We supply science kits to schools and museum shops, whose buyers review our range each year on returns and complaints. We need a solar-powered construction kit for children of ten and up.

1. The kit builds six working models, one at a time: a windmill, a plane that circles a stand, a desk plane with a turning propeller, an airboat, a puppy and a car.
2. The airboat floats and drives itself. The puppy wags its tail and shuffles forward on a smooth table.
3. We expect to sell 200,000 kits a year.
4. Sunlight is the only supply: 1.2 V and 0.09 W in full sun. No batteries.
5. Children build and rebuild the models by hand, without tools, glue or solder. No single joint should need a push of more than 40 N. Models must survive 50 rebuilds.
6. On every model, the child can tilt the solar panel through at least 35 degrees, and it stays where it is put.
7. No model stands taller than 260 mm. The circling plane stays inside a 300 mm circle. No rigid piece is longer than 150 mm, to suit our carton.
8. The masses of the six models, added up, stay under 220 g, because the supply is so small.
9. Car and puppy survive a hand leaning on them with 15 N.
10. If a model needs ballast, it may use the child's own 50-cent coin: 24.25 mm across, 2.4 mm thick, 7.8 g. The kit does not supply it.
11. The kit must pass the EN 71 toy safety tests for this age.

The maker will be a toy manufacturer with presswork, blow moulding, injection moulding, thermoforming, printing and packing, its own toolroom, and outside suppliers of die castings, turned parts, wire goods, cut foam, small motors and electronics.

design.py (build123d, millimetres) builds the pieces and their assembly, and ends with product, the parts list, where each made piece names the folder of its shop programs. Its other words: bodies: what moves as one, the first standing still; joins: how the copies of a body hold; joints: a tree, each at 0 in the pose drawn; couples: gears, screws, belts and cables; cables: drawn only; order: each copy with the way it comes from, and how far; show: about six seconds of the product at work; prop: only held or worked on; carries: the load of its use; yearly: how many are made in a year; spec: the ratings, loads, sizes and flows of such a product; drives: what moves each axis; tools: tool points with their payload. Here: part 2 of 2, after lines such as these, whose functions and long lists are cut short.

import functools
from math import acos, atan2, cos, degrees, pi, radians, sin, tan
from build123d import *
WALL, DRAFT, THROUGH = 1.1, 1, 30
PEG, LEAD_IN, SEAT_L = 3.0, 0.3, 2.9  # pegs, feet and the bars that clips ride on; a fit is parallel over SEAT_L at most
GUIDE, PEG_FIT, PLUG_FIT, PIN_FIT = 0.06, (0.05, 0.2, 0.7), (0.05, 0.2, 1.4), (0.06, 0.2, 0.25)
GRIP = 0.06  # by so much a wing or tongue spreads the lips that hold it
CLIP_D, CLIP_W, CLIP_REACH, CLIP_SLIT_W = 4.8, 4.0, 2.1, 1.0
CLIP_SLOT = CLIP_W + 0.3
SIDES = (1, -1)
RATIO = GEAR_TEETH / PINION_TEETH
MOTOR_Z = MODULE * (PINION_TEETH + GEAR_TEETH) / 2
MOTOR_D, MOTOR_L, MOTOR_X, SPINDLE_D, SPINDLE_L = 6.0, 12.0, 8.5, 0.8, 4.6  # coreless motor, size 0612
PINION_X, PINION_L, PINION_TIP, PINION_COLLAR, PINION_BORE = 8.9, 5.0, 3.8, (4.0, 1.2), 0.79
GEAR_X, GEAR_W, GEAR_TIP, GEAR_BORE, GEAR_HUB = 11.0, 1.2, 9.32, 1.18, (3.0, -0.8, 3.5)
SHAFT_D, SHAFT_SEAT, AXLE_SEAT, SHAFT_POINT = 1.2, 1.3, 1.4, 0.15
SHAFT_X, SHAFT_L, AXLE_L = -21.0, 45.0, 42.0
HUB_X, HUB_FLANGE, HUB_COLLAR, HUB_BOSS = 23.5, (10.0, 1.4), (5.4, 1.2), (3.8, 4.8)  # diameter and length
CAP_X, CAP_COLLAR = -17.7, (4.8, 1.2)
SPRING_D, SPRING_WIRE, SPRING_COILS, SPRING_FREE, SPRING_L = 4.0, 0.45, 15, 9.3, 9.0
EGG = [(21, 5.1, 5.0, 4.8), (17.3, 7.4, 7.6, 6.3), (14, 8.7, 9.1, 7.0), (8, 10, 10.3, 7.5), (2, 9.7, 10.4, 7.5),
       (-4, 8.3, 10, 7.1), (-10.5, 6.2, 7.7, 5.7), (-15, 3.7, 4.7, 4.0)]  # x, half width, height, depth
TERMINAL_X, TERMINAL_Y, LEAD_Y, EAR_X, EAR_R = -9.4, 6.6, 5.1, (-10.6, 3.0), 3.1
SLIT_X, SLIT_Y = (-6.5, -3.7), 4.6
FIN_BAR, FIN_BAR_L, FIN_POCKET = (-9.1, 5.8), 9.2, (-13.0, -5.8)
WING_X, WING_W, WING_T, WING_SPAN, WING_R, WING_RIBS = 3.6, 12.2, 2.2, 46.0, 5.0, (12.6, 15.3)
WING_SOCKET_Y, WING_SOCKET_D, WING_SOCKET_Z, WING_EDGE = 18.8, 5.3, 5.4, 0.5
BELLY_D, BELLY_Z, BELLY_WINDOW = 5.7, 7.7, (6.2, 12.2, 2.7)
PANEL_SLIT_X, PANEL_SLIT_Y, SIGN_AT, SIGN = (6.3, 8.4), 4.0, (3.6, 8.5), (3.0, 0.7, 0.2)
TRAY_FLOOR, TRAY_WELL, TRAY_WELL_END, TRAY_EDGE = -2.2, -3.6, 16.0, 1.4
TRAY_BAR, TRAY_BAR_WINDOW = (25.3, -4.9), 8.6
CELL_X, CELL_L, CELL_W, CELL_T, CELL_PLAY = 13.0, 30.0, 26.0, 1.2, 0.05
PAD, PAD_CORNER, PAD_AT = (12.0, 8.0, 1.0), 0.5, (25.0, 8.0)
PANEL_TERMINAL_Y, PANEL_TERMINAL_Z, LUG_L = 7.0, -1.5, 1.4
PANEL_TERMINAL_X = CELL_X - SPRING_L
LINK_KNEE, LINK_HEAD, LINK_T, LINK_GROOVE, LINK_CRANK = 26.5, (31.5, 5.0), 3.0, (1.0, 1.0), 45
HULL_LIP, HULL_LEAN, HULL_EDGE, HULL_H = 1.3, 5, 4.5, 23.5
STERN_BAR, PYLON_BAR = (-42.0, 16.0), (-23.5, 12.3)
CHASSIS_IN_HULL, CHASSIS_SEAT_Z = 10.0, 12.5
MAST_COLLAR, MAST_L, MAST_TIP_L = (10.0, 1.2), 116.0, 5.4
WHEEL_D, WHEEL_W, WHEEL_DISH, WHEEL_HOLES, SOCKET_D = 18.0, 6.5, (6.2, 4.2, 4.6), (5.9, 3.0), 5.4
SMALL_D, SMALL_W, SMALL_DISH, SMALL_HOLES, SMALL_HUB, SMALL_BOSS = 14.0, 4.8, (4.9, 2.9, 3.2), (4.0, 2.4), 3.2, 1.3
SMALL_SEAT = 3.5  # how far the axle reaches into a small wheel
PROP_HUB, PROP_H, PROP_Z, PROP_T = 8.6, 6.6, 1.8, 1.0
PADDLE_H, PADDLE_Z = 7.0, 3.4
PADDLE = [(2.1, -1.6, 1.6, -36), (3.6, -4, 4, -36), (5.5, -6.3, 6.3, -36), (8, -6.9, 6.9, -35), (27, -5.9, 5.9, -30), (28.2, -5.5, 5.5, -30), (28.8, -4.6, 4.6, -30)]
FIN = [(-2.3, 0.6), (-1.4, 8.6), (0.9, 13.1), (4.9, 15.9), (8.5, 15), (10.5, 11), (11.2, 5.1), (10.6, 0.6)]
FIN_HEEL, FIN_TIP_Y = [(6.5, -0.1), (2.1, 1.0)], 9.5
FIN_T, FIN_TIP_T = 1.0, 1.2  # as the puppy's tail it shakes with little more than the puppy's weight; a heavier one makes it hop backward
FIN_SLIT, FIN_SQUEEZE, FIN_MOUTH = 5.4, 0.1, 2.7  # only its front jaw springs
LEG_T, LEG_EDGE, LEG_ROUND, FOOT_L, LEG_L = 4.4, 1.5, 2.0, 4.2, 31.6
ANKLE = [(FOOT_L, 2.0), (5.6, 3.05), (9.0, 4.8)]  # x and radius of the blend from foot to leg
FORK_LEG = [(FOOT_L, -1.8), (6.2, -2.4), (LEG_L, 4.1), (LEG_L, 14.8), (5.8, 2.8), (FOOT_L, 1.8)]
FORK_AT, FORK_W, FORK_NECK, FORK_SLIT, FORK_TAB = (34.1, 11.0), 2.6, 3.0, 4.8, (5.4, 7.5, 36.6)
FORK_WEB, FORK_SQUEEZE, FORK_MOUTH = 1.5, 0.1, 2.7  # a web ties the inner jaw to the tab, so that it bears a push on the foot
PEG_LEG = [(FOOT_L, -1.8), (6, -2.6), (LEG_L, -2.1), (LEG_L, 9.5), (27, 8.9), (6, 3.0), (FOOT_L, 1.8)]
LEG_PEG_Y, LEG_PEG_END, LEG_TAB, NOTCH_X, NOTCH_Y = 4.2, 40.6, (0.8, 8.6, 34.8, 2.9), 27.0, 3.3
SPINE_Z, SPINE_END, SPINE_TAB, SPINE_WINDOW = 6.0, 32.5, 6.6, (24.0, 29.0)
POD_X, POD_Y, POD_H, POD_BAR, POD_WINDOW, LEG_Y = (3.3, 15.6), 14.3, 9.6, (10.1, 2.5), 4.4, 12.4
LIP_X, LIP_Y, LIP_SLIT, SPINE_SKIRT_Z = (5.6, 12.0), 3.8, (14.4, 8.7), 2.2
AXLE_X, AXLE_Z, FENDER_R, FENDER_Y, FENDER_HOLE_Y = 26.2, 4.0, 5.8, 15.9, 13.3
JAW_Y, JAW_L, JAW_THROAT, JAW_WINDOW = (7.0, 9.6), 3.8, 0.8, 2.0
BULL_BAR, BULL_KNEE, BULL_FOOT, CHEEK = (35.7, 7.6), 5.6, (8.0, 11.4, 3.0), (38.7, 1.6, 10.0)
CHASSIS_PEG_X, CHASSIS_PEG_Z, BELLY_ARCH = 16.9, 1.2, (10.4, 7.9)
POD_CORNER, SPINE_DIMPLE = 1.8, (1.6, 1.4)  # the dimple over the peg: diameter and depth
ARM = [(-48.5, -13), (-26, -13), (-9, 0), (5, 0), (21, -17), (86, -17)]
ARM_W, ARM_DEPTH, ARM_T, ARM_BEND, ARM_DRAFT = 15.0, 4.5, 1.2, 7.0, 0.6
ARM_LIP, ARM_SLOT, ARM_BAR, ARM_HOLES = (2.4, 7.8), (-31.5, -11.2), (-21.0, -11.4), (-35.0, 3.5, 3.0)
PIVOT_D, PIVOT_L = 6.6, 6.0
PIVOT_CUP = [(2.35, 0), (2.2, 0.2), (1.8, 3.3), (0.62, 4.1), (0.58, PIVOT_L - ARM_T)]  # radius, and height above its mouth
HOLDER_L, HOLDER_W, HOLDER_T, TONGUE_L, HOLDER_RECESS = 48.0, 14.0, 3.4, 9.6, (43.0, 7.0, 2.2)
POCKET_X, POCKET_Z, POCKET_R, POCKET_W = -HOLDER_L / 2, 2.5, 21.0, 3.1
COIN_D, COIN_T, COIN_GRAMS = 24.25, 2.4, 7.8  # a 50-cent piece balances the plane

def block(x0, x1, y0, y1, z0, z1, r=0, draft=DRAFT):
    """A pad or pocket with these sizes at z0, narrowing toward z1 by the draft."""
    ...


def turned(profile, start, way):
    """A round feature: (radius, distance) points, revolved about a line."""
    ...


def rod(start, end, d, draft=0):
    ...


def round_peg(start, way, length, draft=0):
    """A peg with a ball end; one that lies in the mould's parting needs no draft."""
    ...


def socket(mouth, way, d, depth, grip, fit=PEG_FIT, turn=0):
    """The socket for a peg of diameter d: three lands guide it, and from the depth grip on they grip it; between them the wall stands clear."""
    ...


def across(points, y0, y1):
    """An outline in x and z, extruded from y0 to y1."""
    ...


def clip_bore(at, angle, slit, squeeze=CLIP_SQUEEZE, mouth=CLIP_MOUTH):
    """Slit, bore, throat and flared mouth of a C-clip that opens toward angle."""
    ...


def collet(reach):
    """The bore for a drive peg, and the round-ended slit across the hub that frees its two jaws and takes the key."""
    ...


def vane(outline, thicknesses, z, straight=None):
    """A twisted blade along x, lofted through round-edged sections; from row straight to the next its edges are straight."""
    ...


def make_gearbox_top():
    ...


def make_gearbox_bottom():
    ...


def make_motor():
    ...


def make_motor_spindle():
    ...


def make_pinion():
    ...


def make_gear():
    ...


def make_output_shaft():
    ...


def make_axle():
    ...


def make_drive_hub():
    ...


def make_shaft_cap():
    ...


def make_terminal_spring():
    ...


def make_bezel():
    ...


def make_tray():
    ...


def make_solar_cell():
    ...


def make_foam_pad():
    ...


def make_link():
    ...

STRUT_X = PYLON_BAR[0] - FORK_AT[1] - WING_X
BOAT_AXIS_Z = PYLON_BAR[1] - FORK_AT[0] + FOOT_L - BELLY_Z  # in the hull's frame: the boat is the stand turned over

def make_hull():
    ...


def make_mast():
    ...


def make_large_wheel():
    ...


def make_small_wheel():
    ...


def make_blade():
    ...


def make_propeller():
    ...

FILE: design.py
def make_paddle():
    with BuildPart() as paddle:
        add(turned([(SOCKET_D / 2, 0), (SOCKET_D / 2 + 0.1, PADDLE_Z), (SOCKET_D / 2, PADDLE_H)], (0, 0, 0), (0, 0, 1)))
        fillet(paddle.edges().sort_by(Axis.Z)[-1], 1.8)
        with PolarLocations(0, 2):
            add(vane(PADDLE, [PROP_T] * len(PADDLE), PADDLE_Z, straight=3))
        add(collet(SOCKET_D / 2 + 0.2), mode=Mode.SUBTRACT)
    return paddle.part


# ---- Fin and legs
def make_fin():
    with BuildSketch() as outline:
        with BuildLine():
            Spline(*FIN)
            Polyline(FIN[-1], *FIN_HEEL, FIN[0])
        make_face()
    with BuildPart() as fin:
        extrude(outline.sketch, amount=FIN_TIP_T / 2, both=True)
        chamfer([e for e in fin.edges().filter_by(GeomType.BSPLINE)], 0.25)
        for s in SIDES:  # the tip stays thick: it is the puppy's off-centre weight
            add(block(-5, 15, -2, FIN_TIP_Y, s * FIN_T / 2, s * 2, 0, 0), mode=Mode.SUBTRACT)
        Cylinder(CLIP_D / 2, CLIP_W)
        extrude(clip_bore((0, 0), -90, FIN_SLIT, FIN_SQUEEZE, FIN_MOUTH), amount=CLIP_W, both=True, mode=Mode.SUBTRACT)
    return fin.part


def leg_hollow(outline, wall):
    """The plan of the hollow in a leg's back; the pegged leg stays solid round its notch."""
    with BuildSketch() as hollow:
        Polygon(*outline, align=None)
        offset(amount=-wall, kind=Kind.INTERSECTION)
        if outline is PEG_LEG:
            with Locations((NOTCH_X - wall, NOTCH_Y - wall)):
                Rectangle(THROUGH, THROUGH, align=Align.MIN, mode=Mode.SUBTRACT)
    return hollow.sketch


def leg_shell(outline):
    """A tapered leg, rounded on its outer face and hollow behind, with a round foot."""
    with BuildPart() as leg:
        with BuildSketch(Plane.XY.offset(-LEG_T / 2)):
            Polygon(*outline, align=None)
        extrude(amount=LEG_T)
        fillet(leg.edges().group_by(Axis.Z)[-1].filter_by(lambda e: e.bounding_box().size.X > 15), LEG_ROUND)
        with BuildSketch():
            with BuildLine():
                ThreePointArc(*ANKLE)
                Polyline(ANKLE[-1], (ANKLE[-1][0], 6), (0, 6), (0, ANKLE[0][1]), ANKLE[0])
            make_face()
        revolve(axis=Axis.X, mode=Mode.SUBTRACT)
        with BuildSketch(Plane.XY.offset(-LEG_T / 2)):
            add(leg_hollow(outline, WALL))
        extrude(amount=LEG_T - LEG_EDGE, mode=Mode.SUBTRACT)
        add(round_peg((FOOT_L, 0, 0), (-1, 0, 0), FOOT_L))
    return leg.part


def make_fork_leg_left():
    y0, y1, end = FORK_TAB
    with BuildPart() as leg:
        add(leg_shell(FORK_LEG))
        with BuildSketch(Plane.XY.offset(-LEG_T / 2)) as fork:
            with Locations(FORK_AT):
                Circle(CLIP_D / 2)
            with Locations((LEG_L, FORK_AT[1])):  # the neck leaves the outer jaw free to spring
                Rectangle(FORK_AT[0] - LEG_L, FORK_NECK, align=(Align.MIN, Align.CENTER))
            with Locations((LEG_L, y0)):
                Rectangle(end - LEG_L, y1 - y0, align=Align.MIN)
                Rectangle(FORK_WEB, FORK_AT[1] - y0, align=Align.MIN)
            fillet(fork.vertices().group_by(Axis.Y)[0].sort_by(Axis.X)[-1], WALL)
        extrude(amount=FORK_W)
        with BuildSketch(Plane.XY.offset(-LEG_T / 2)):  # the slit runs on into the hollow, under the leg's face
            add(clip_bore(FORK_AT, 0, FORK_SLIT, FORK_SQUEEZE, FORK_MOUTH))
        extrude(amount=LEG_T - LEG_EDGE, mode=Mode.SUBTRACT)
    return leg.part


def make_fork_leg_right():
    with BuildPart() as leg:
        add(mirror(make_fork_leg_left(), Plane.XZ, mode=Mode.PRIVATE))
    return leg.part


def make_peg_leg_left():
    y0, y1, end, thickness = LEG_TAB
    with BuildPart() as leg:
        add(leg_shell(PEG_LEG))
        add(block(LEG_L, end, y0, y1, -thickness / 2, thickness / 2, 0, 0))
        add(round_peg((end, LEG_PEG_Y, 0), (1, 0, 0), LEG_PEG_END - end))
        with BuildSketch():  # the notch that grips a wing
            x0, x1 = NOTCH_X, NOTCH_X + WING_T  # clear at its root, so that its jaw springs
            Polygon((x0 - GUIDE, NOTCH_Y), (x1, NOTCH_Y), (x1, NOTCH_Y + 3), (x1 + 0.6, NOTCH_Y + 3.6), (x1 + 0.6, 10), (x0 - GUIDE, 10),
                    (x0 - GUIDE, NOTCH_Y + 3.6), (x0 + GRIP, NOTCH_Y + 3), (x0 + GRIP, NOTCH_Y + 2), (x0 - GUIDE, NOTCH_Y + 1.6), align=None)
        extrude(amount=LEG_T, both=True, mode=Mode.SUBTRACT)
    return leg.part


def make_peg_leg_right():
    with BuildPart() as leg:
        add(mirror(make_peg_leg_left(), Plane.XZ, mode=Mode.PRIVATE))
    return leg.part


# ---- Chassis
def fender(inset, y0, y1):
    """The barrel over the front axle, on its skirt."""
    r = FENDER_R - inset
    with BuildPart() as barrel:
        with BuildSketch(Plane.XZ):
            with BuildLine():
                ThreePointArc((AXLE_X - r, AXLE_Z), (AXLE_X, AXLE_Z + r), (AXLE_X + r, AXLE_Z))
                Polyline((AXLE_X + r, AXLE_Z), (AXLE_X + r + 0.1, 0), (AXLE_X - r - 0.1, 0), (AXLE_X - r, AXLE_Z))
            make_face()
        extrude(amount=THROUGH, both=True)
        add(block(0, 40, y0, y1, 0, 12, 0, 0.6), mode=Mode.INTERSECT)
    return barrel.part


BELLY_IN_CHASSIS = CHASSIS_PEG_X + PEG / 2 + BELLY_WINDOW[0]  # the peg bears on the edge of the belly's window
POD_POCKET = (LEG_Y - LEG_T / 2 - 0.1, LEG_Y - LEG_T / 2 + FORK_W + 0.1)
LIP_Z = SPINE_Z - WING_T + GRIP


def chassis_windows():
    """The windows over the wing's lips, the leg bar and the axle's jaws, on the left side."""
    return [block(*LIP_X, LIP_Y, WING_W / 2 - 0.02, LIP_Z, 12, 0, -0.6),
            block(POD_BAR[0] - POD_WINDOW / 2, POD_BAR[0] + POD_WINDOW / 2, *POD_POCKET, POD_BAR[1], 12, 0, -0.6),
            block(AXLE_X - JAW_WINDOW / 2 + 0.3, AXLE_X + JAW_WINDOW / 2 - 0.3, *JAW_Y, AXLE_Z, 12, 0, -2)]


def lip_slit():
    """The slit that lets a lip's wall give."""
    return block(LIP_X[1], LIP_SLIT[0], LIP_Y, LIP_SLIT[1], 0, 12, 0, -0.6)


def belly_arch(more=0.0):
    """The arch that clears the gearbox's belly when the chassis is the puppy's back."""
    with BuildPart() as arch:
        with BuildSketch(Plane.YZ), Locations((0, NOTCH_X - LEG_L)):
            Ellipse(BELLY_ARCH[0] + more, BELLY_ARCH[1] + more)
        extrude(amount=SPINE_END + 0.5)
    return arch.part


def make_chassis():
    cheek, sleeve = CLIP_SLOT / 2, WING_W / 2 - 0.02
    bull_x, bull_z = BULL_BAR
    with BuildPart() as pod:
        add(block(*POD_X, sleeve - 0.04, POD_Y, 0, POD_H, POD_CORNER, 0.6))
        fillet(pod.edges().group_by(Axis.Z)[-1], WALL)
        add(block(POD_X[0] + WALL, POD_X[1] - WALL, POD_POCKET[0] - 0.05, POD_POCKET[1] + 0.05, 0, POD_H - WALL, 0, 0.6), mode=Mode.SUBTRACT)
        add(block(POD_X[0] + WALL, POD_X[1] - WALL, sleeve + WALL, POD_POCKET[0] - WALL, 0, POD_H - WALL, 0, 0.6), mode=Mode.SUBTRACT)
    with BuildPart() as hood:
        add(fender(0, cheek, FENDER_Y))
        fillet(hood.faces().sort_by(Axis.Y)[-1].edges().filter_by(lambda e: e.center().Z > 1), 1.2)
        with BuildPart(mode=Mode.SUBTRACT):
            add(fender(WALL, cheek + WALL, FENDER_Y - WALL + 0.1))
            add(block(AXLE_X - SOCKET_D / 2, AXLE_X + SOCKET_D / 2, FENDER_HOLE_Y - SOCKET_D / 2, 20, AXLE_Z + AXLE_SEAT / 2, 12, 0, -DRAFT), mode=Mode.SUBTRACT)
            add(block(AXLE_X - JAW_L / 2, AXLE_X + JAW_L / 2, *JAW_Y, AXLE_Z - 1.6, 12, 0, -0.6), mode=Mode.SUBTRACT)
    with BuildPart() as chassis:
        add([pod.part, hood.part])
        add(block(0, AXLE_X - FENDER_R + 1, 0, SPINE_TAB, SPINE_Z, SPINE_Z + WALL, 0, 0))
        add(block(AXLE_X - FENDER_R - 0.1, AXLE_X - FENDER_R + 1, cheek + 0.2, SPINE_TAB, SPINE_Z, 2, 0, 0))
        add(block(POD_X[0], SPINE_WINDOW[0], 0, cheek + 0.5, SPINE_Z, SPINE_Z + WALL, 0, 0))
        add(block(SPINE_WINDOW[1], SPINE_END, 0, cheek + 0.5, SPINE_Z - 2.6, SPINE_Z - 1, 0, 0))
        add(block(*LIP_X, LIP_Y, sleeve + 0.5, LIP_Z, LIP_Z - WALL, 0, 0))
        # A skirt stiffens the spine between pod and fender.
        add(block(POD_X[1] - WALL, AXLE_X - FENDER_R + 0.8, SPINE_TAB - 1.3, SPINE_TAB - 0.05, SPINE_Z, SPINE_SKIRT_Z, 0, 0.6))
        # Bull bar, between the cheeks that guide the link.
        with BuildPart():
            with BuildSketch(Plane.XZ) as plate:
                end, low, high = CHEEK
                Polygon((AXLE_X + FENDER_R - 0.6, low), (end - 2.5, low), (end, low + 3), (end - 0.2, high), (bull_x - 3, high), (AXLE_X + FENDER_R - 1.3, AXLE_Z + 3), align=None)
                fillet(plate.vertices().group_by(Axis.Y)[-1], 2)
            extrude(amount=-5)
            with BuildSketch(Plane.YZ):
                Polygon((cheek + 0.1, 0), (cheek + 1.3, 0), (cheek + 1.4, bull_z), (cheek + 1.3, 12), (cheek + 0.1, 12), (cheek, bull_z), align=None)
            extrude(amount=40, mode=Mode.INTERSECT)
        heel, toe, foot_z = BULL_FOOT
        with BuildLine() as path:
            FilletPolyline((bull_x, 0, bull_z), (bull_x, BULL_KNEE, bull_z), (bull_x, heel, foot_z), (bull_x, toe, foot_z), (AXLE_X + FENDER_R - 0.7, toe, foot_z), radius=1.8)
        with BuildSketch(Plane(path.line @ 0, z_dir=path.line % 0)):
            Circle(PEG / 2)
        sweep(path=path.line)
        add(belly_arch(), mode=Mode.SUBTRACT)
        add(block(BELLY_IN_CHASSIS - BELLY_D / 2 - 0.2, BELLY_IN_CHASSIS + BELLY_D / 2 + 0.2, -1, cheek + WALL + 0.5, 0, AXLE_Z, 0, 0), mode=Mode.SUBTRACT)
        add(chassis_windows(), mode=Mode.SUBTRACT)
        add(lip_slit(), mode=Mode.SUBTRACT)
        add(rod((POD_BAR[0], POD_POCKET[0] - 0.5, POD_BAR[1]), (POD_BAR[0], POD_POCKET[1] + 0.5, POD_BAR[1]), PEG))
        # The axle's seat: notches in the walls, and a pair of jaws.
        add(rod((AXLE_X, 0, AXLE_Z), (AXLE_X, 20, AXLE_Z), AXLE_SEAT), mode=Mode.SUBTRACT)
        for y0, y1, gap in ((0, JAW_Y[0] - 0.5, AXLE_SEAT), (JAW_Y[0] - 1, JAW_Y[1] + 1, JAW_THROAT), (JAW_Y[1] + 0.5, 20, AXLE_SEAT)):
            add(across([(AXLE_X - gap / 2, AXLE_Z), (AXLE_X - gap / 2 - 0.1, -1), (AXLE_X + gap / 2 + 0.1, -1), (AXLE_X + gap / 2, AXLE_Z)], y0, y1), mode=Mode.SUBTRACT)
        add(socket((AXLE_X, FENDER_HOLE_Y, AXLE_Z + AXLE_SEAT / 2), (0, 0, 1), PEG, 6, grip=1.7, turn=-90), mode=Mode.SUBTRACT)
        add(rod((AXLE_X, FENDER_HOLE_Y, 0), (AXLE_X, FENDER_HOLE_Y, AXLE_Z + AXLE_SEAT / 2), PEG + 0.5), mode=Mode.SUBTRACT)
        mirror(about=Plane.XZ)
        add(round_peg((CHASSIS_PEG_X, 0, SPINE_Z), (0, 0, -1), SPINE_Z - CHASSIS_PEG_Z, 0.6))
        add(rod((CHASSIS_PEG_X, 0, SPINE_Z + WALL), (CHASSIS_PEG_X, 0, SPINE_Z + WALL - SPINE_DIMPLE[1]), SPINE_DIMPLE[0], 5), mode=Mode.SUBTRACT)
    return chassis.part


# ---- Arm and coin holder
def under_arm(depth, half_width, past=0):
    """All that lies more than depth under the arm's cranked top, between flanks with draft."""
    slopes = [0, *[atan2(b[1] - a[1], b[0] - a[0]) for a, b in zip(ARM, ARM[1:])], 0]
    line = [(x + depth * tan((a + b) / 2), z - depth) for (x, z), a, b in zip(ARM, slopes, slopes[1:])]
    line = [(line[0][0] - past, line[0][1]), *line[1:-1], (line[-1][0] + past, line[-1][1])]
    with BuildPart() as part:
        with BuildSketch(Plane.XZ):
            with BuildLine():
                FilletPolyline(*line, radius=ARM_BEND)
                Polyline(line[-1], (line[-1][0], -40), (line[0][0], -40), line[0])
            make_face()
        extrude(amount=half_width + 1, both=True)
        add(block(-100, 140, -half_width - 0.2, half_width + 0.2, -40, 1, 0, ARM_DRAFT), mode=Mode.INTERSECT)
    return part.part


def arm_lips():
    """x range and top of the lips that hold the tongue and the wing."""
    return [(end + way * ARM_LIP[0], end + way * ARM_LIP[1], z - ARM_T - WING_T + GRIP) for (end, z), way in ((ARM[0], 1), (ARM[-1], -1))]


def arm_windows():
    lips = [block(x0, x1, s * LIP_Y, s * (WING_W / 2 - 0.02), z, z + 6, 0, -0.6) for x0, x1, z in arm_lips() for s in SIDES]
    return [*lips, block(*ARM_SLOT, -CLIP_SLOT / 2, CLIP_SLOT / 2, ARM_BAR[1], 2, 0, -0.6)]


def make_arm():
    inner, cheek = ARM_W / 2 - ARM_T, CLIP_SLOT / 2
    with BuildPart() as channel:
        add(under_arm(ARM_T, inner, 1))
        add(block(ARM_BAR[0] - 3, ARM_BAR[0] + 3, -cheek - WALL, cheek + WALL, -20, 0, 0, -0.6), mode=Mode.SUBTRACT)
        add(rod((0, 0, -10), (0, 0, 0), PIVOT_D, -DRAFT), mode=Mode.SUBTRACT)
    with BuildPart() as arm:
        add(under_arm(0, ARM_W / 2))
        fillet([e for e in arm.edges() if e.bounding_box().size.X > 1 and e.center().Z > -30], 0.9)
        add(under_arm(ARM_DEPTH, ARM_W, 1), mode=Mode.SUBTRACT)
        add(channel.part, mode=Mode.SUBTRACT)
        add(rod((0, 0, -PIVOT_L), (0, 0, -2), PIVOT_D, -DRAFT))
        add(turned(PIVOT_CUP, (0, 0, -PIVOT_L), (0, 0, 1)), mode=Mode.SUBTRACT)
        for x0, x1, z in arm_lips():
            add([block(x0, x1, s * LIP_Y, s * (inner + 0.5), z, z - WALL, 0, 0) for s in SIDES])
            add([block(x0, x1, s * (WING_W / 2 - 0.02), s * (inner + 0.5), z, z + WING_T, 0, 0) for s in SIDES])
        add(arm_windows(), mode=Mode.SUBTRACT)
        add(block(*ARM_SLOT, -cheek, cheek, ARM_BAR[1], -22, 0, -0.6), mode=Mode.SUBTRACT)
        add(rod((ARM_BAR[0], -cheek - 0.5, ARM_BAR[1]), (ARM_BAR[0], cheek + 0.5, ARM_BAR[1]), PEG))
        x, y, d = ARM_HOLES
        add([rod((x, s * y, 0), (x, s * y, -20), d) for s in SIDES], mode=Mode.SUBTRACT)
    return arm.part


def coin_pocket(inset):
    """The half-round pocket; inset gives the slot inside it."""
    with BuildPart() as pocket:
        add(rod((POCKET_X, -5, POCKET_Z), (POCKET_X, 5, POCKET_Z), 2 * (POCKET_R - inset)))
        half = POCKET_W / 2 + WALL - inset
        add(block(-HOLDER_L - 2, 2, -half, half, -1, -POCKET_R, 0, 0.8), mode=Mode.INTERSECT)
    return pocket.part


def make_coin_holder():
    length, width, depth = HOLDER_RECESS
    with BuildPart() as holder:
        add(block(-HOLDER_L, 0, -HOLDER_W / 2, HOLDER_W / 2, -HOLDER_T, 0, 2))
        fillet(holder.edges().group_by(Axis.Z)[-1], 0.8)
        for s in SIDES:  # cored from below, on both sides of the pocket
            add(block(-HOLDER_L + 1.3, -1.3, s * (width / 2 + WALL), s * (HOLDER_W / 2 - WALL), -HOLDER_T, -ARM_T), mode=Mode.SUBTRACT)
        add(coin_pocket(0))
        add(block(POCKET_X - length / 2, POCKET_X + length / 2, -width / 2, width / 2, 0, -depth, 0.6, 5), mode=Mode.SUBTRACT)
        add(coin_pocket(WALL), mode=Mode.SUBTRACT)
        with BuildSketch(Plane.XY.offset(-ARM_T)) as tongue:
            with Locations((-0.5, 0)):
                Rectangle(TONGUE_L + 0.5, WING_W, align=(Align.MIN, Align.CENTER))
            fillet(tongue.vertices().group_by(Axis.X)[-1], 2)
        extrude(amount=-WING_T)
    return holder.part


def make_coin():
    with BuildPart() as coin:
        Cylinder(COIN_D / 2, COIN_T)
        with BuildSketch(*[Plane.XY.offset(s * (COIN_T / 2 - 0.075)) for s in SIDES]):
            Circle(COIN_D / 2 - 1)
        extrude(amount=0.075, both=True, mode=Mode.SUBTRACT)
    return coin.part


# ---- The six models, all at true size on one table. Each has its own frame, +x forward; the windmill stands at the origin.
MODELS = ["windmill", "revolving plane", "desk plane", "airboat", "puppy", "car"]
WINDMILL, REVOLVER, DESK, BOAT, PUPPY, CAR = STANDS = [
    Pos(x, y) * Rot(0, 0, heading) for x, y, heading in ((0, 0, -90), (70, 30, -88), (-70, -66, -90), (-182, 362, -101), (-54, 284, -108), (-134, -112, -97))]
TRAVELS = [(127, 125), (0, 60), (0, 60), (0, 60), (0, 60)]  # direction and length of the room that the other five have on the table
ROTOR_ANGLE, NACELLE_ANGLE, ARM_ANGLE, PROP_ANGLES, PADDLE_ANGLE, TAIL_ANGLE = 25, 0, 77, (158, 121), 31, 255
# Angle of the link, side of its crank and angle of the panel's nose, from +x toward +z of what carries them.
TILTS = [(146, -1, 168), (56, -1, -2), (182, -1, -2), (166, -1, 0), (172, -1, 205), (162, -1, -16)]
# How far the link and the panel turn from there, until they meet something. On boat and car the short jumpers reach for 60 degrees of the link's
# swing, and the kit's long pair for all of it; the puppy falls over with its head swung right back
LINK_RANGES = [(-48, 62), (-86, 5), (-20, 84), (-9, 130), (-3, 176), (-10, 148)]
PANEL_RANGES = [(-114, 33), (-14, 60), (-55, 5), (-57, 25), (-34, 40), (-29, 13)]


def placed(origin, x, z):
    return Plane(origin, x_dir=x, z_dir=z).location


def on_shaft(x, way=1, turn=0):
    """A round piece on the output shaft, its +x upward."""
    return Rot(turn, 0, 0) * placed((x, 0, 0), (0, 0, 1), (way, 0, 0))


def point(place, *xyz):
    return [round(v, 3) for v in (place * Pos(*xyz)).position]


def heading(place, *xyz):
    return [round(v, 5) for v in ((place * Pos(*xyz)).position - place.position).normalized()]


def link_and_panel(carrier, bar, link_angle, crank, panel_angle):
    a, b = radians(link_angle), radians(panel_angle)
    link = placed((bar[0], 0, bar[1]), (cos(a), 0, sin(a)), (0, -crank, 0))
    up = 1 if cos(b) > 0 else -1
    panel = placed((link * Pos(*LINK_HEAD)).position, (cos(b), 0, sin(b)), (-up * sin(b), 0, up * cos(b))) * Pos(-TRAY_BAR[0], 0, -TRAY_BAR[1])
    return carrier * link, carrier * panel


MAST_TOP, WING_ROOT = HULL_H + MAST_L, EGG[3][1] + 0.2
BOAT_HULL = BOAT * Pos(0, 0, HULL_H) * Rot(180, 0, 0)
HULLS = [WINDMILL, REVOLVER, DESK, BOAT_HULL]
MASTS = [stand * Pos(0, 0, HULL_H) for stand in (WINDMILL, REVOLVER)]
PIVOT = REVOLVER * Pos(0, 0, MAST_TOP + MAST_TIP_L + ARM_T) * Rot(0, 0, ARM_ANGLE)
HOLDER = PIVOT * Pos(ARM[0][0], 0, ARM[0][1])
COIN = HOLDER * Pos(POCKET_X, 0, POCKET_Z - POCKET_R + WALL + COIN_D / 2) * Rot(90, 0, 0)
CHASSIS = [BOAT * Pos(CHASSIS_IN_HULL, 0, HULL_H - CHASSIS_SEAT_Z),
           PUPPY * Pos(0, 0, LEG_L) * Rot(0, 0, 180),
           CAR * Pos(WING_ROOT, 0, WHEEL_D / 2 - SPINE_Z)]
PYLON_TOP = FORK_AT[0] - FOOT_L + BELLY_Z
GEARBOXES = [WINDMILL * Pos(0, 0, MAST_TOP + BELLY_Z) * Rot(0, 0, NACELLE_ANGLE),
             PIVOT * Pos(ARM[-1][0] + WING_ROOT, WING_X, ARM[-1][1] - ARM_T) * Rot(0, 0, -90),
             DESK * Pos(PYLON_BAR[0] + FORK_AT[1], 0, PYLON_BAR[1] + PYLON_TOP),
             BOAT * Pos(STRUT_X + WING_X, 0, HULL_H - BOAT_AXIS_Z) * Rot(0, 0, 180),
             CHASSIS[1] * Pos(BELLY_IN_CHASSIS, 0, NOTCH_X - LEG_L) * Rot(0, 180, 0),
             CAR * Pos(0, -WING_X, WHEEL_D / 2) * Rot(0, 0, 90)]
CARRIERS = [(WINDMILL, STERN_BAR, "Hull-1"), (PIVOT, ARM_BAR, "Arm-1"), (DESK, STERN_BAR, "Hull-3"),
            (CHASSIS[0], BULL_BAR, "Chassis-1"), (CHASSIS[1], BULL_BAR, "Chassis-2"), (CHASSIS[2], BULL_BAR, "Chassis-3")]
LINKS, PANELS = zip(*[link_and_panel(place, bar, *tilt) for (place, bar, _), tilt in zip(CARRIERS, TILTS)])
HUBS = [box * on_shaft(HUB_X, 1, turn) for box, turn in zip(GEARBOXES, (ROTOR_ANGLE, PROP_ANGLES[0] - 90, PROP_ANGLES[1] - 90, PADDLE_ANGLE - 90, 0, 0))]
CAPS = [box * on_shaft(CAP_X, -1, turn) for box, turn in zip(GEARBOXES, (0, 0, 0, 0, 180 - TAIL_ANGLE, 0))]

FINS = [GEARBOXES[1] * placed((FIN_BAR[0], 0, FIN_BAR[1]), (-1, 0, 0), (0, 1, 0)),
        GEARBOXES[2] * placed((FIN_BAR[0], 0, FIN_BAR[1]), (-1, 0, 0), (0, 1, 0)),
        BOAT_HULL * placed((STERN_BAR[0], 0, STERN_BAR[1]), (0, 0, -1), (0, 1, 0)),
        CAPS[4] * Pos(0, 0, CLIP_W / 2) * Rot(0, 0, 180)]  # the tail's clip straddles the cap's key
FORK_LEGS_LEFT = [DESK * placed((PYLON_BAR[0] + FORK_AT[1], 0, PYLON_BAR[1] + FORK_AT[0]), (0, 0, -1), (0, 1, 0)),
                  GEARBOXES[3] * placed((0, 0, FOOT_L - BELLY_Z), (0, 0, -1), (0, 1, 0)),
                  CHASSIS[1] * placed((POD_BAR[0] - FORK_AT[1], LEG_Y, -LEG_L), (0, 0, 1), (0, 1, 0))]
FORK_LEG_RIGHT = CHASSIS[1] * placed((POD_BAR[0] - FORK_AT[1], -LEG_Y, -LEG_L), (0, 0, 1), (0, -1, 0))
STRUTS = [GEARBOXES[3] * placed((WING_X, s * WING_SOCKET_Y, FOOT_L - WING_SOCKET_Z), (0, 0, -1), (-1, 0, 0)) for s in SIDES]
HIND_LEGS = [CHASSIS[1] * placed((AXLE_X + LEG_PEG_Y, -s * FENDER_HOLE_Y, -LEG_L), (0, 0, 1), (0, -s, 0)) for s in SIDES]
FRONT_AXLE = CHASSIS[2] * Pos(AXLE_X, 0, AXLE_Z) * Rot(-90, 0, 0)
SMALL_WHEELS = [FRONT_AXLE * Rot(0, 90 - 90 * s, 0) * Pos(0, 0, AXLE_L / 2 - SMALL_SEAT) for s in SIDES]

if __name__ == "__main__":
    hull, mast, chassis, link, fin = make_hull(), make_mast(), make_chassis(), make_link(), make_fin()
    top, bottom, motor, spindle = make_gearbox_top(), make_gearbox_bottom(), make_motor(), make_motor_spindle()
    pinion, gear, shaft, hub, cap = make_pinion(), make_gear(), make_output_shaft(), make_drive_hub(), make_shaft_cap()
    tray, bezel, cell, pad, spring = make_tray(), make_bezel(), make_solar_cell(), make_foam_pad(), make_terminal_spring()
    large_wheel, small_wheel, blade, propeller = make_large_wheel(), make_small_wheel(), make_blade(), make_propeller()
    fork_leg, peg_leg_left, peg_leg_right = make_fork_leg_left(), make_peg_leg_left(), make_peg_leg_right()
    assembly = Compound(children=[
        *[place * hull for place in HULLS],  # Hull
        *[place * mast for place in MASTS],  # Mast
        *[place * chassis for place in CHASSIS],  # Chassis
        *[box * top for box in GEARBOXES],  # Gearbox top
        *[box * bottom for box in GEARBOXES],  # Gearbox bottom
        *[box * Pos(0, 0, MOTOR_Z) * on_shaft(MOTOR_X) * motor for box in GEARBOXES],  # Motor
        *[box * Pos(0, 0, MOTOR_Z) * on_shaft(MOTOR_X) * spindle for box in GEARBOXES],  # Motor spindle
        *[box * Pos(0, 0, MOTOR_Z) * on_shaft(PINION_X) * pinion for box in GEARBOXES],  # Pinion
        *[box * on_shaft(GEAR_X) * gear for box in GEARBOXES],  # Gear
        *[box * on_shaft(SHAFT_X) * shaft for box in GEARBOXES],  # Output shaft
        *[place * hub for place in HUBS],  # Drive hub
        *[place * cap for place in CAPS],  # Shaft cap
        *[box * Pos(0, s * TERMINAL_Y) * on_shaft(TERMINAL_X) * spring for box in GEARBOXES for s in SIDES],  # Terminal spring
        *[panel * Pos(0, s * PANEL_TERMINAL_Y, PANEL_TERMINAL_Z) * on_shaft(PANEL_TERMINAL_X) * spring for panel in PANELS for s in SIDES],  # Terminal spring
        *[panel * tray for panel in PANELS],  # Tray
        *[panel * Pos(PAD_AT[0], s * PAD_AT[1], TRAY_FLOOR) * pad for panel in PANELS for s in SIDES],  # Foam pad
        *[panel * Pos(CELL_X + CELL_L / 2, 0) * cell for panel in PANELS],  # Solar cell
        *[panel * bezel for panel in PANELS],  # Bezel
        *[place * link for place in LINKS],  # Link
        *[place * large_wheel for place in (HUBS[0], HUBS[5], CAPS[5])],  # Large wheel
        *[HUBS[0] * Rot(0, 0, 120 * k) * blade for k in range(3)],  # Blade
        *[place * propeller for place in HUBS[1:3]],  # Propeller
        HUBS[3] * make_paddle(),  # Paddle-1
        *[place * fin for place in FINS],  # Fin
        PIVOT * make_arm(),  # Arm-1
        HOLDER * make_coin_holder(),  # Coin holder-1
        COIN * make_coin(),  # Coin-1
        *[place * fork_leg for place in FORK_LEGS_LEFT],  # Fork leg left
        FORK_LEG_RIGHT * make_fork_leg_right(),  # Fork leg right-1
        *[place * peg_leg_left for place in (STRUTS[0], HIND_LEGS[0])],  # Peg leg left
        *[place * peg_leg_right for place in (STRUTS[1], HIND_LEGS[1])],  # Peg leg right
        FRONT_AXLE * Pos(0, 0, -AXLE_L / 2) * make_axle(),  # Axle-1
        *[place * small_wheel for place in SMALL_WHEELS],  # Small wheel
    ])


# ---- What every model repeats; n is the model's number, and the number of its gearbox and module
def pair(name, n, first=0):
    return [f"{name}-{first + 2 * n - 1}", f"{name}-{first + 2 * n}"]


def put(copies, place=None, way=(0, 0, 1), travel=25):
    step = {"put": [copies] if isinstance(copies, str) else copies}
    return step | {"from": heading(place, *way), "travel": travel} if place else step


def hinge(name, on, moves, place, at, axis, **more):
    return {"name": name, "type": "hinge", "on": on, "moves": moves, "at": point(place, *at), "axis": heading(place, *axis), **more}


BASES = ["frame", *MODELS[1:]]  # the windmill's stand is the body that stands still
MOUNTS = ["frame", "arm", *MODELS[2:]]  # the bodies that carry gearbox and link
FIXED = [["Hull-1", "Mast-1"], ["Arm-1", "Coin holder-1", "Coin-1", "Fin-1"], ["Hull-3", "Fork leg left-1", "Fin-2"],
         ["Hull-4", "Chassis-1", "Fork leg left-2", "Peg leg left-1", "Peg leg right-1", "Fin-3"],
         ["Chassis-2", "Fork leg left-3", "Fork leg right-1", "Peg leg left-2", "Peg leg right-2"], ["Chassis-3"]]
DRIVEN = [["Large wheel-1", "Blade-1", "Blade-2", "Blade-3"], ["Propeller-1"], ["Propeller-2"], ["Paddle-1"], ["Fin-4"], ["Large wheel-2", "Large wheel-3"]]
MOTOR_RPM, MOTOR_RATED, MOTOR_STALL, MESH_EFFICIENCY = 12000, 0.00005, 0.00007, 0.9  # N m: 0.95 mN m an ampere, on the cell's 75 mA

bodies = {"frame": [], "revolving plane": ["Hull-2", "Mast-2"], "front axle": ["Axle-1", "Small wheel-1", "Small wheel-2"]}
joins, couples, drives, modules = [], [], [], []
joints = [{"name": f"{MODELS[k]} travel", "type": "slide", "on": "frame", "moves": BASES[k], "at": point(STANDS[k], 0, 0, 0),
           "axis": heading(STANDS[k] * Rot(0, 0, turn), 1, 0, 0), "range": [0, far], "loose": True} for k, (turn, far) in enumerate(TRAVELS, 1)]
joints += [hinge("arm pivot", "revolving plane", "arm", PIVOT, (0, 0, -PIVOT_L / 2), (0, 0, -1), lifts_off=True, holds_by="load"),
           hinge("front axle", "car", "front axle", FRONT_AXLE, (0, 0, 0), (0, 0, 1))]
for k, model in enumerate(MODELS):
    n, box, panel = k + 1, GEARBOXES[k], PANELS[k]
    top_n, bottom_n, motor_n, spindle_n, pinion_n, gear_n, shaft_n, hub_n, cap_n, tray_n, cell_n, bezel_n, link_n = (f"{name}-{n}" for name in (
        "Gearbox top", "Gearbox bottom", "Motor", "Motor spindle", "Pinion", "Gear", "Output shaft", "Drive hub", "Shaft cap", "Tray", "Solar cell", "Bezel", "Link"))
    box_springs, cell_springs, pads = pair("Terminal spring", n), pair("Terminal spring", n, 2 * len(MODELS)), pair("Foam pad", n)
    bodies[MOUNTS[k]] = [*FIXED[k], top_n, bottom_n, motor_n, *box_springs]
    bodies[f"{model} output"] = [shaft_n, gear_n, hub_n, cap_n, *DRIVEN[k]]
    bodies[f"{model} rotor"] = [spindle_n, pinion_n]
    bodies[f"{model} link"] = [link_n]
    bodies[f"{model} module"] = [tray_n, bezel_n, cell_n, *pads, *cell_springs]
    joins += [[motor_n, top_n, "snap"], [bottom_n, top_n, "press"], [pinion_n, spindle_n, "press"], [bezel_n, tray_n, "press"],
              *[[part, shaft_n, "press"] for part in (gear_n, hub_n, cap_n)],
              *[[pad_n, other, "glue"] for pad_n in pads for other in (tray_n, cell_n)], *[[spring_n, cell_n, "solder"] for spring_n in cell_springs],
              [link_n, CARRIERS[k][2], "snap"], [link_n, tray_n, "snap"]]
    joints += [hinge(f"{model} drive", MOUNTS[k], f"{model} output", box, (0, 0, 0), (1, 0, 0)),
               hinge(f"{model} motor", MOUNTS[k], f"{model} rotor", box, (MOTOR_X, 0, MOTOR_Z), (1, 0, 0)),
               hinge(f"{model} link", MOUNTS[k], f"{model} link", LINKS[k], (0, 0, 0), (0, 0, 1), range=list(LINK_RANGES[k]), holds_by=[link_n, CARRIERS[k][2]]),
               hinge(f"{model} panel", f"{model} link", f"{model} module", LINKS[k], (*LINK_HEAD, 0), (0, 0, 1), range=list(PANEL_RANGES[k]), holds_by=[link_n, tray_n])]
    couples.append({"follows": f"{model} motor", "drive": f"{model} drive", "ratio": -RATIO, "between": [pinion_n, gear_n]})
    drives.append({"joint": f"{model} drive", "by": [motor_n, spindle_n], "rated": MOTOR_RATED * RATIO * MESH_EFFICIENCY,
                   "peak": MOTOR_STALL * RATIO * MESH_EFFICIENCY, "speed": round(MOTOR_RPM * 6 / RATIO)})
    modules.append([
        {"group": f"motor {n}", "steps": [put([motor_n, spindle_n]), put(pinion_n, box, (1, 0, 0), 8)]},
        {"group": f"shaft {n}", "steps": [put(shaft_n), put(gear_n, box, (1, 0, 0), 18), put(hub_n, box, (1, 0, 0), 12), put(cap_n, box, (-1, 0, 0), 8)]},
        {"group": f"gearbox {n}", "steps": [put(top_n), *[put(part, box, (0, 0, -1), 15) for part in (f"@motor {n}", box_springs, f"@shaft {n}", bottom_n)]]},
        {"group": f"cell {n}", "steps": [put(cell_n), put(cell_springs, panel, (-1, 0, 0), 8)]},
        {"group": f"module {n}", "steps": [put(tray_n), *[put(part, panel, (0, 0, 1), 10) for part in (pads, f"@cell {n}", bezel_n)]]}])

joins += [["Mast-1", "Hull-1", "press"], ["Gearbox bottom-1", "Mast-1", "press"], ["Large wheel-1", "Drive hub-1", "press"],
          *[[f"Blade-{n}", "Large wheel-1", "press"] for n in (1, 2, 3)],
          ["Mast-2", "Hull-2", "press"], ["Gearbox bottom-2", "Arm-1", "press"], ["Coin holder-1", "Arm-1", "press"], ["Coin-1", "Coin holder-1", "rests"],
          ["Propeller-1", "Drive hub-2", "press"], ["Fin-1", "Gearbox top-2", "snap"],
          ["Fork leg left-1", "Hull-3", "snap"], ["Gearbox bottom-3", "Fork leg left-1", "press"], ["Propeller-2", "Drive hub-3", "press"], ["Fin-2", "Gearbox top-3", "snap"],
          ["Chassis-1", "Hull-4", "press"], ["Fork leg left-2", "Hull-4", "snap"], ["Fin-3", "Hull-4", "snap"], ["Paddle-1", "Drive hub-4", "press"],
          *[[leg, "Hull-4", "press"] for leg in ("Peg leg left-1", "Peg leg right-1")],
          *[["Gearbox bottom-4", leg, "press"] for leg in ("Fork leg left-2", "Peg leg left-1", "Peg leg right-1")],
          *[[leg, "Chassis-2", "snap"] for leg in ("Fork leg left-3", "Fork leg right-1")],
          *[[leg, "Chassis-2", "press"] for leg in ("Peg leg left-2", "Peg leg right-2")], ["Fin-4", "Shaft cap-5", "press"],
          ["Gearbox bottom-6", "Chassis-3", "press"], ["Large wheel-2", "Drive hub-6", "press"], ["Large wheel-3", "Shaft cap-6", "press"],
          *[[f"Small wheel-{n}", "Axle-1", "press"] for n in (1, 2)]]


def clip_on(k):
    """The link goes on its bar, then the module into the link's head, each along the clip's mouth."""
    mouth = Vector(heading(LINKS[k], cos(radians(LINK_CRANK)), sin(radians(LINK_CRANK)), 0))
    return [{"put": [f"Link-{k + 1}"], "path": [list(Vector(heading(LINKS[k], 1, 0, 0)) * 3.8), [0, 0, 30]]},
            {"put": [f"@module {k + 1}"], "path": [list(mouth * 3.8), list(Vector(heading(PANELS[k], 0, 0, 1)) * 25)]}]


# The front axle also snaps in from below, past its jaws; the jumpers go on last
order = [
    *modules[0], put("Hull-1"), put("Mast-1", WINDMILL), put("@gearbox 1", WINDMILL),
    {"group": "rotor", "steps": [put("Large wheel-1"), put(["Blade-1", "Blade-2", "Blade-3"], HUBS[0], (0, 0, -1), 10)]}, put("@rotor", HUBS[0]), *clip_on(0),
    *modules[1], put("Hull-2", REVOLVER), put("Mast-2", REVOLVER),
    {"group": "arm", "steps": [put("Arm-1"), put("Coin holder-1", PIVOT, (-1, 0, 0)), put("@gearbox 2", PIVOT, (1, 0, 0)), put("Propeller-1", HUBS[1]),
                               put("Fin-1", FINS[0], (0, 1, 0)), *clip_on(1), put("Coin-1", PIVOT)]}, put("@arm", REVOLVER),
    *modules[2], put("Hull-3", DESK), put("Fork leg left-1", DESK), put("@gearbox 3", DESK), put("Propeller-2", HUBS[2]), put("Fin-2", FINS[1], (0, 1, 0)), *clip_on(2),
    *modules[3], put("Hull-4", BOAT), put("Fin-3", FINS[2], (0, 1, 0)), put(["Chassis-1", "Fork leg left-2", "Peg leg left-1", "Peg leg right-1"], BOAT),
    put("@gearbox 4", BOAT), put("Paddle-1", HUBS[3]), *clip_on(3),
    *modules[4], {"group": "puppy", "steps": [put("@gearbox 5"), put(["Peg leg left-2", "Peg leg right-2"], PUPPY, (-1, 0, 0)), put("Chassis-2", PUPPY),
                                              put(["Fork leg left-3", "Fork leg right-1"], PUPPY, (0, 0, -1)), put("Fin-4", FINS[3])]}, put("@puppy", PUPPY), *clip_on(4),
    *modules[5], {"group": "car", "steps": [put("Chassis-3"), put("Axle-1", FRONT_AXLE, (0, 0, 1), 40), *[put(f"Small wheel-{n + 1}", place) for n, place in enumerate(SMALL_WHEELS)],
                                            put("@gearbox 6", CAR, (-1, 0, 0)), put("Large wheel-2", HUBS[5]), put("Large wheel-3", CAPS[5])]}, put("@car", CAR), *clip_on(5)]

# Supply: each model has one rail, from its solar cell: 1.2 V, 75 mA. No switch, driver, sensor or stop button exists; shade stops the motor.
# Cell plus > spring > green jumper > spring > motor lead > motor > motor lead > spring > white jumper > spring > cell minus.
# The motor's leads come soldered to their springs; the jumpers' bare ends are pinched between the coils, and pull out before anything breaks.
# Jumpers are 230 long on windmill, revolving plane and desk plane, and 90 on the others; their bare ends and spare length are left off
JUMPER_D, LEAD_D = 1.1, 0.5
UP, DOWN, AHEAD, BACK = (0, 0, 1), (0, 0, -1), (1, 0, 0), (-1, 0, 0)
# Ways of the jumpers on the +y side: what they are drawn in, and their points and directions; the other jumper is their mirror image.
WAYS = [(WINDMILL, [((-39, 5.5, 24.5), AHEAD), ((-24, 5, 25), AHEAD), ((-9, 1.2, 27), (3, -0.5, 1)), ((-0.4, 0.6, 37), UP), ((-0.4, 0.6, 80), UP),
                    ((-0.4, 0.6, 120), UP), ((-7, 3, 131), (-1, 0.6, 1)), ((-8.5, 6.2, 138.5), (0.6, 0.1, 1))]),
        (PIVOT, [((-25, 6, 5), (-3, -0.5, -2)), ((-35, 3.5, -7), DOWN), ((-35, 3.5, -14), DOWN), ((-30.5, 4.2, -18.4), AHEAD), ((-23.5, 4.8, -14.8), (4, 0, 3)),
                 ((-11, 4.8, -4.8), (4, 0, 3)), ((-2, 4.6, -2.4), AHEAD), ((6.5, 4, -5.2), (1, -0.1, -1)), ((16.5, 3, -15.8), (1, -0.1, -1)), ((26, 2, -19.4), AHEAD), ((60, 2, -19.4), AHEAD)]),
        (DESK, [((-86, 3, 14.2), (1, 0.6, 0)), ((-66, 14, 15.5), (1, 0.4, 0.25)), ((-47, 15, 22), (1, -0.2, 0.15)), ((-28, 8.5, 24), (1, -0.3, 0)), ((-18.2, 6.6, 34), UP)]),
        (BOAT, [((-7, 1.5, 21.5), (-1, 1, 0.1)), ((-18, 7, 28.5), (-1, 0.1, 1)), ((-27, 6.8, 39), (-0.5, 0, 1))]),
        (CHASSIS[1], [((24, 13, 15), (0, 1, -0.6)), ((19, 16, 9), (-0.6, -0.4, -1)), ((17.8, 11.5, 2.8), (0, -0.4, -1)), ((21.7, 10.4, -1.2), AHEAD), ((25, 10.4, -1.1), AHEAD)]),
        (CAR, [((9, 8, 21.5), (1, 0.2, -0.45)), ((21, 11.5, 16), (1, 0, -0.3)), ((25.2, 7.6, 14.9), (0, -1, 0)), ((21, 3.8, 16), (-1, 0, 0.3))])]
# From there to the gearbox's springs, in the gearbox's frame: points and directions for its +y and its -y terminal.
SLIT = sum(SLIT_X) / 2
FROM_BELOW = [[((SLIT, s * TERMINAL_Y, -SPRING_D / 2), UP)] for s in SIDES]
ENDS = [FROM_BELOW,
        [[((-4, -18, -9.5), (-0.3, 1, -0.2)), ((SLIT, 0, -11.5), (0, 1, 0)), *FROM_BELOW[0]], [((SLIT, -13, -7.5), (0, 1, 0)), *FROM_BELOW[1]]],
        FROM_BELOW, FROM_BELOW,
        [[((SLIT, s * (TERMINAL_Y + 1.4), -1.4), (-0.5, -s, 0.8))] for s in SIDES],
        [[((6.5, -5, 11.6), (-0.3, 1, 0.1)), ((0, 6, 12), (-0.7, 1, -0.3)), ((SLIT, 8.4, 6), (-0.1, -0.2, -1)), ((SLIT, TERMINAL_Y + 0.7, 1.9), (0, -0.4, -1))],
         [((-1.5, -13, 8.4), (-0.5, 1, -0.1)), ((SLIT, -TERMINAL_Y - 0.7, 1.9), (0, 0.3, -1))]]]
# The red lead ends on the +y spring. 1: the green jumper goes there, like to like; -1: it goes to the black lead, and the motor runs the other way.
POLARITY = [-1, -1, -1, 1, -1, 1]
GREEN_SIDE = [-1, 1, -1, -1, -1, 1]  # the side of its way that the green jumper takes
CROSS_OVER = [0, 0, 1, 1, 0, 0]  # here the pair changes sides under the panel, one wire ahead of the other
LEAD = [((MOTOR_X - MOTOR_L, 1, MOTOR_Z), BACK), ((-5.7, 1.3, 3.8), DOWN), ((-3.6, 1.6, 1.7), AHEAD), ((2, 1.7, 1.3), AHEAD),
        ((4.2, 3.4, 0.6), (0, 1, -0.3)), ((2, LEAD_Y, 0), BACK), ((TERMINAL_X + SPRING_L, LEAD_Y, 0), BACK)]


def via(body, place, way, side=1):
    return [[body, point(place, x, side * y, z), heading(place, u, side * v, w)] for (x, y, z), (u, v, w) in way]


cables = []
for k, model in enumerate(MODELS):
    for pole, jumper, lead in ((1, "#11603a plastic", "red plastic"), (-1, "white plastic", "black plastic")):
        carrier, way = WAYS[k]
        start = [((sum(PANEL_SLIT_X) / 2, PANEL_TERMINAL_Y, PANEL_TERMINAL_Z - SPRING_D / 2), DOWN)]
        cables.append({"d": JUMPER_D, "finish": jumper, "through": [
            *via(f"{model} module", PANELS[k], start, pole),
            *via(MOUNTS[k], carrier * Pos(pole * CROSS_OVER[k] * JUMPER_D, 0, pole * CROSS_OVER[k] * JUMPER_D / 2), way, pole * GREEN_SIDE[k]),
            *via(MOUNTS[k], GEARBOXES[k], ENDS[k][SIDES.index(pole * POLARITY[k])])]})
        cables.append({"d": LEAD_D, "finish": lead, "through": via(MOUNTS[k], GEARBOXES[k], LEAD, pole)})

WHITE, GREEN = "#f2f2ee plastic", "#149a42 plastic"
MOTOR = "coreless motor 0612, 1.2 V 75 mA 12000 rpm"
RUN = 60
product = {
    "name": "6-in-1 educational solar kit, with its six models built",
    # A kit holds one gearbox, one module and one of most mouldings, on two family runners, and builds one model at a time.
    "yearly": 200000,
    "pieces": {
        **{name: {"folder": name.lower().replace(" ", "_"), "material": "ABS", "finish": WHITE} for name in (
            "Arm", "Chassis", "Gearbox top", "Gearbox bottom", "Bezel", "Coin holder", "Hull", "Drive hub", "Shaft cap", "Link")},
        **{name: {"folder": name.lower().replace(" ", "_"), "material": "ABS", "finish": GREEN} for name in (
            "Mast", "Propeller", "Tray", "Paddle", "Blade", "Large wheel", "Small wheel", "Fin", "Fork leg left", "Fork leg right", "Peg leg left", "Peg leg right")},
        "Pinion": {"folder": "pinion", "material": "acetal (POM)", "finish": "#efe6b8 plastic"},
        "Gear": {"folder": "gear", "material": "acetal (POM)", "finish": WHITE},
        "Output shaft": {"folder": "output_shaft", "material": "bolt steel 23MnB4", "finish": "nickel"},
        "Axle": {"folder": "axle", "material": "bolt steel 23MnB4", "finish": "nickel"},
        "Terminal spring": {"folder": "terminal_spring", "material": "spring steel", "finish": "nickel"},
        "Foam pad": {"folder": "foam_pad", "material": "foam", "finish": "white foam"},
        "Motor": {"bought": MOTOR, "material": "steel", "finish": "nickel", "grams": 1.3},
        "Motor spindle": {"bought": MOTOR, "material": "steel", "finish": "steel", "grams": 0.25},
        "Solar cell": {"bought": "solar cell module 30 x 26, epoxy on FR4, 1.2 V 75 mA, with solder pads", "material": "FR4", "finish": "#0d0d16 plastic", "grams": 2.4},
        "Coin": {"bought": "coin 24.25 x 2.4, the counterweight", "material": "nickel silver", "finish": "nickel silver", "grams": COIN_GRAMS, "prop": True},
    },
    "bodies": bodies, "joins": joins, "joints": joints, "couples": couples, "drives": drives, "cables": cables, "order": order,
    "show": [{"move": {"revolving plane travel": TRAVELS[0][1], "windmill link": 12, "windmill panel": -25, "revolving plane panel": 12, "desk plane link": 12,
                       "airboat panel": -15, "puppy panel": -15, "car panel": -10}, "seconds": 1.2},
             {"move": {**{f"{model} drive": 1440 * sense for model, sense in zip(MODELS[:5], POLARITY)}, "arm pivot": 360, "puppy travel": 15,
                       "car travel": RUN, "car drive": degrees(RUN / (WHEEL_D / 2)), "front axle": degrees(RUN / (SMALL_D / 2))}, "seconds": 4.8, "steady": True}],
    "tools": [{"on": "Coin holder-1", "at": point(COIN, 0, 0, 0), "payload_kg": COIN_GRAMS / 1000}],
    "carries": [{"on": ["Gearbox top-6"], "newtons": 15}, {"on": ["Chassis-2"], "newtons": 15}],  # a hand that leans on car and puppy
    "spec": {"grams": 195, "volts": 1.2, "watts": 0.09,
             "loads": [{"joint": drive["joint"], "newton_metres": drive["peak"]} for drive in drives]},
}
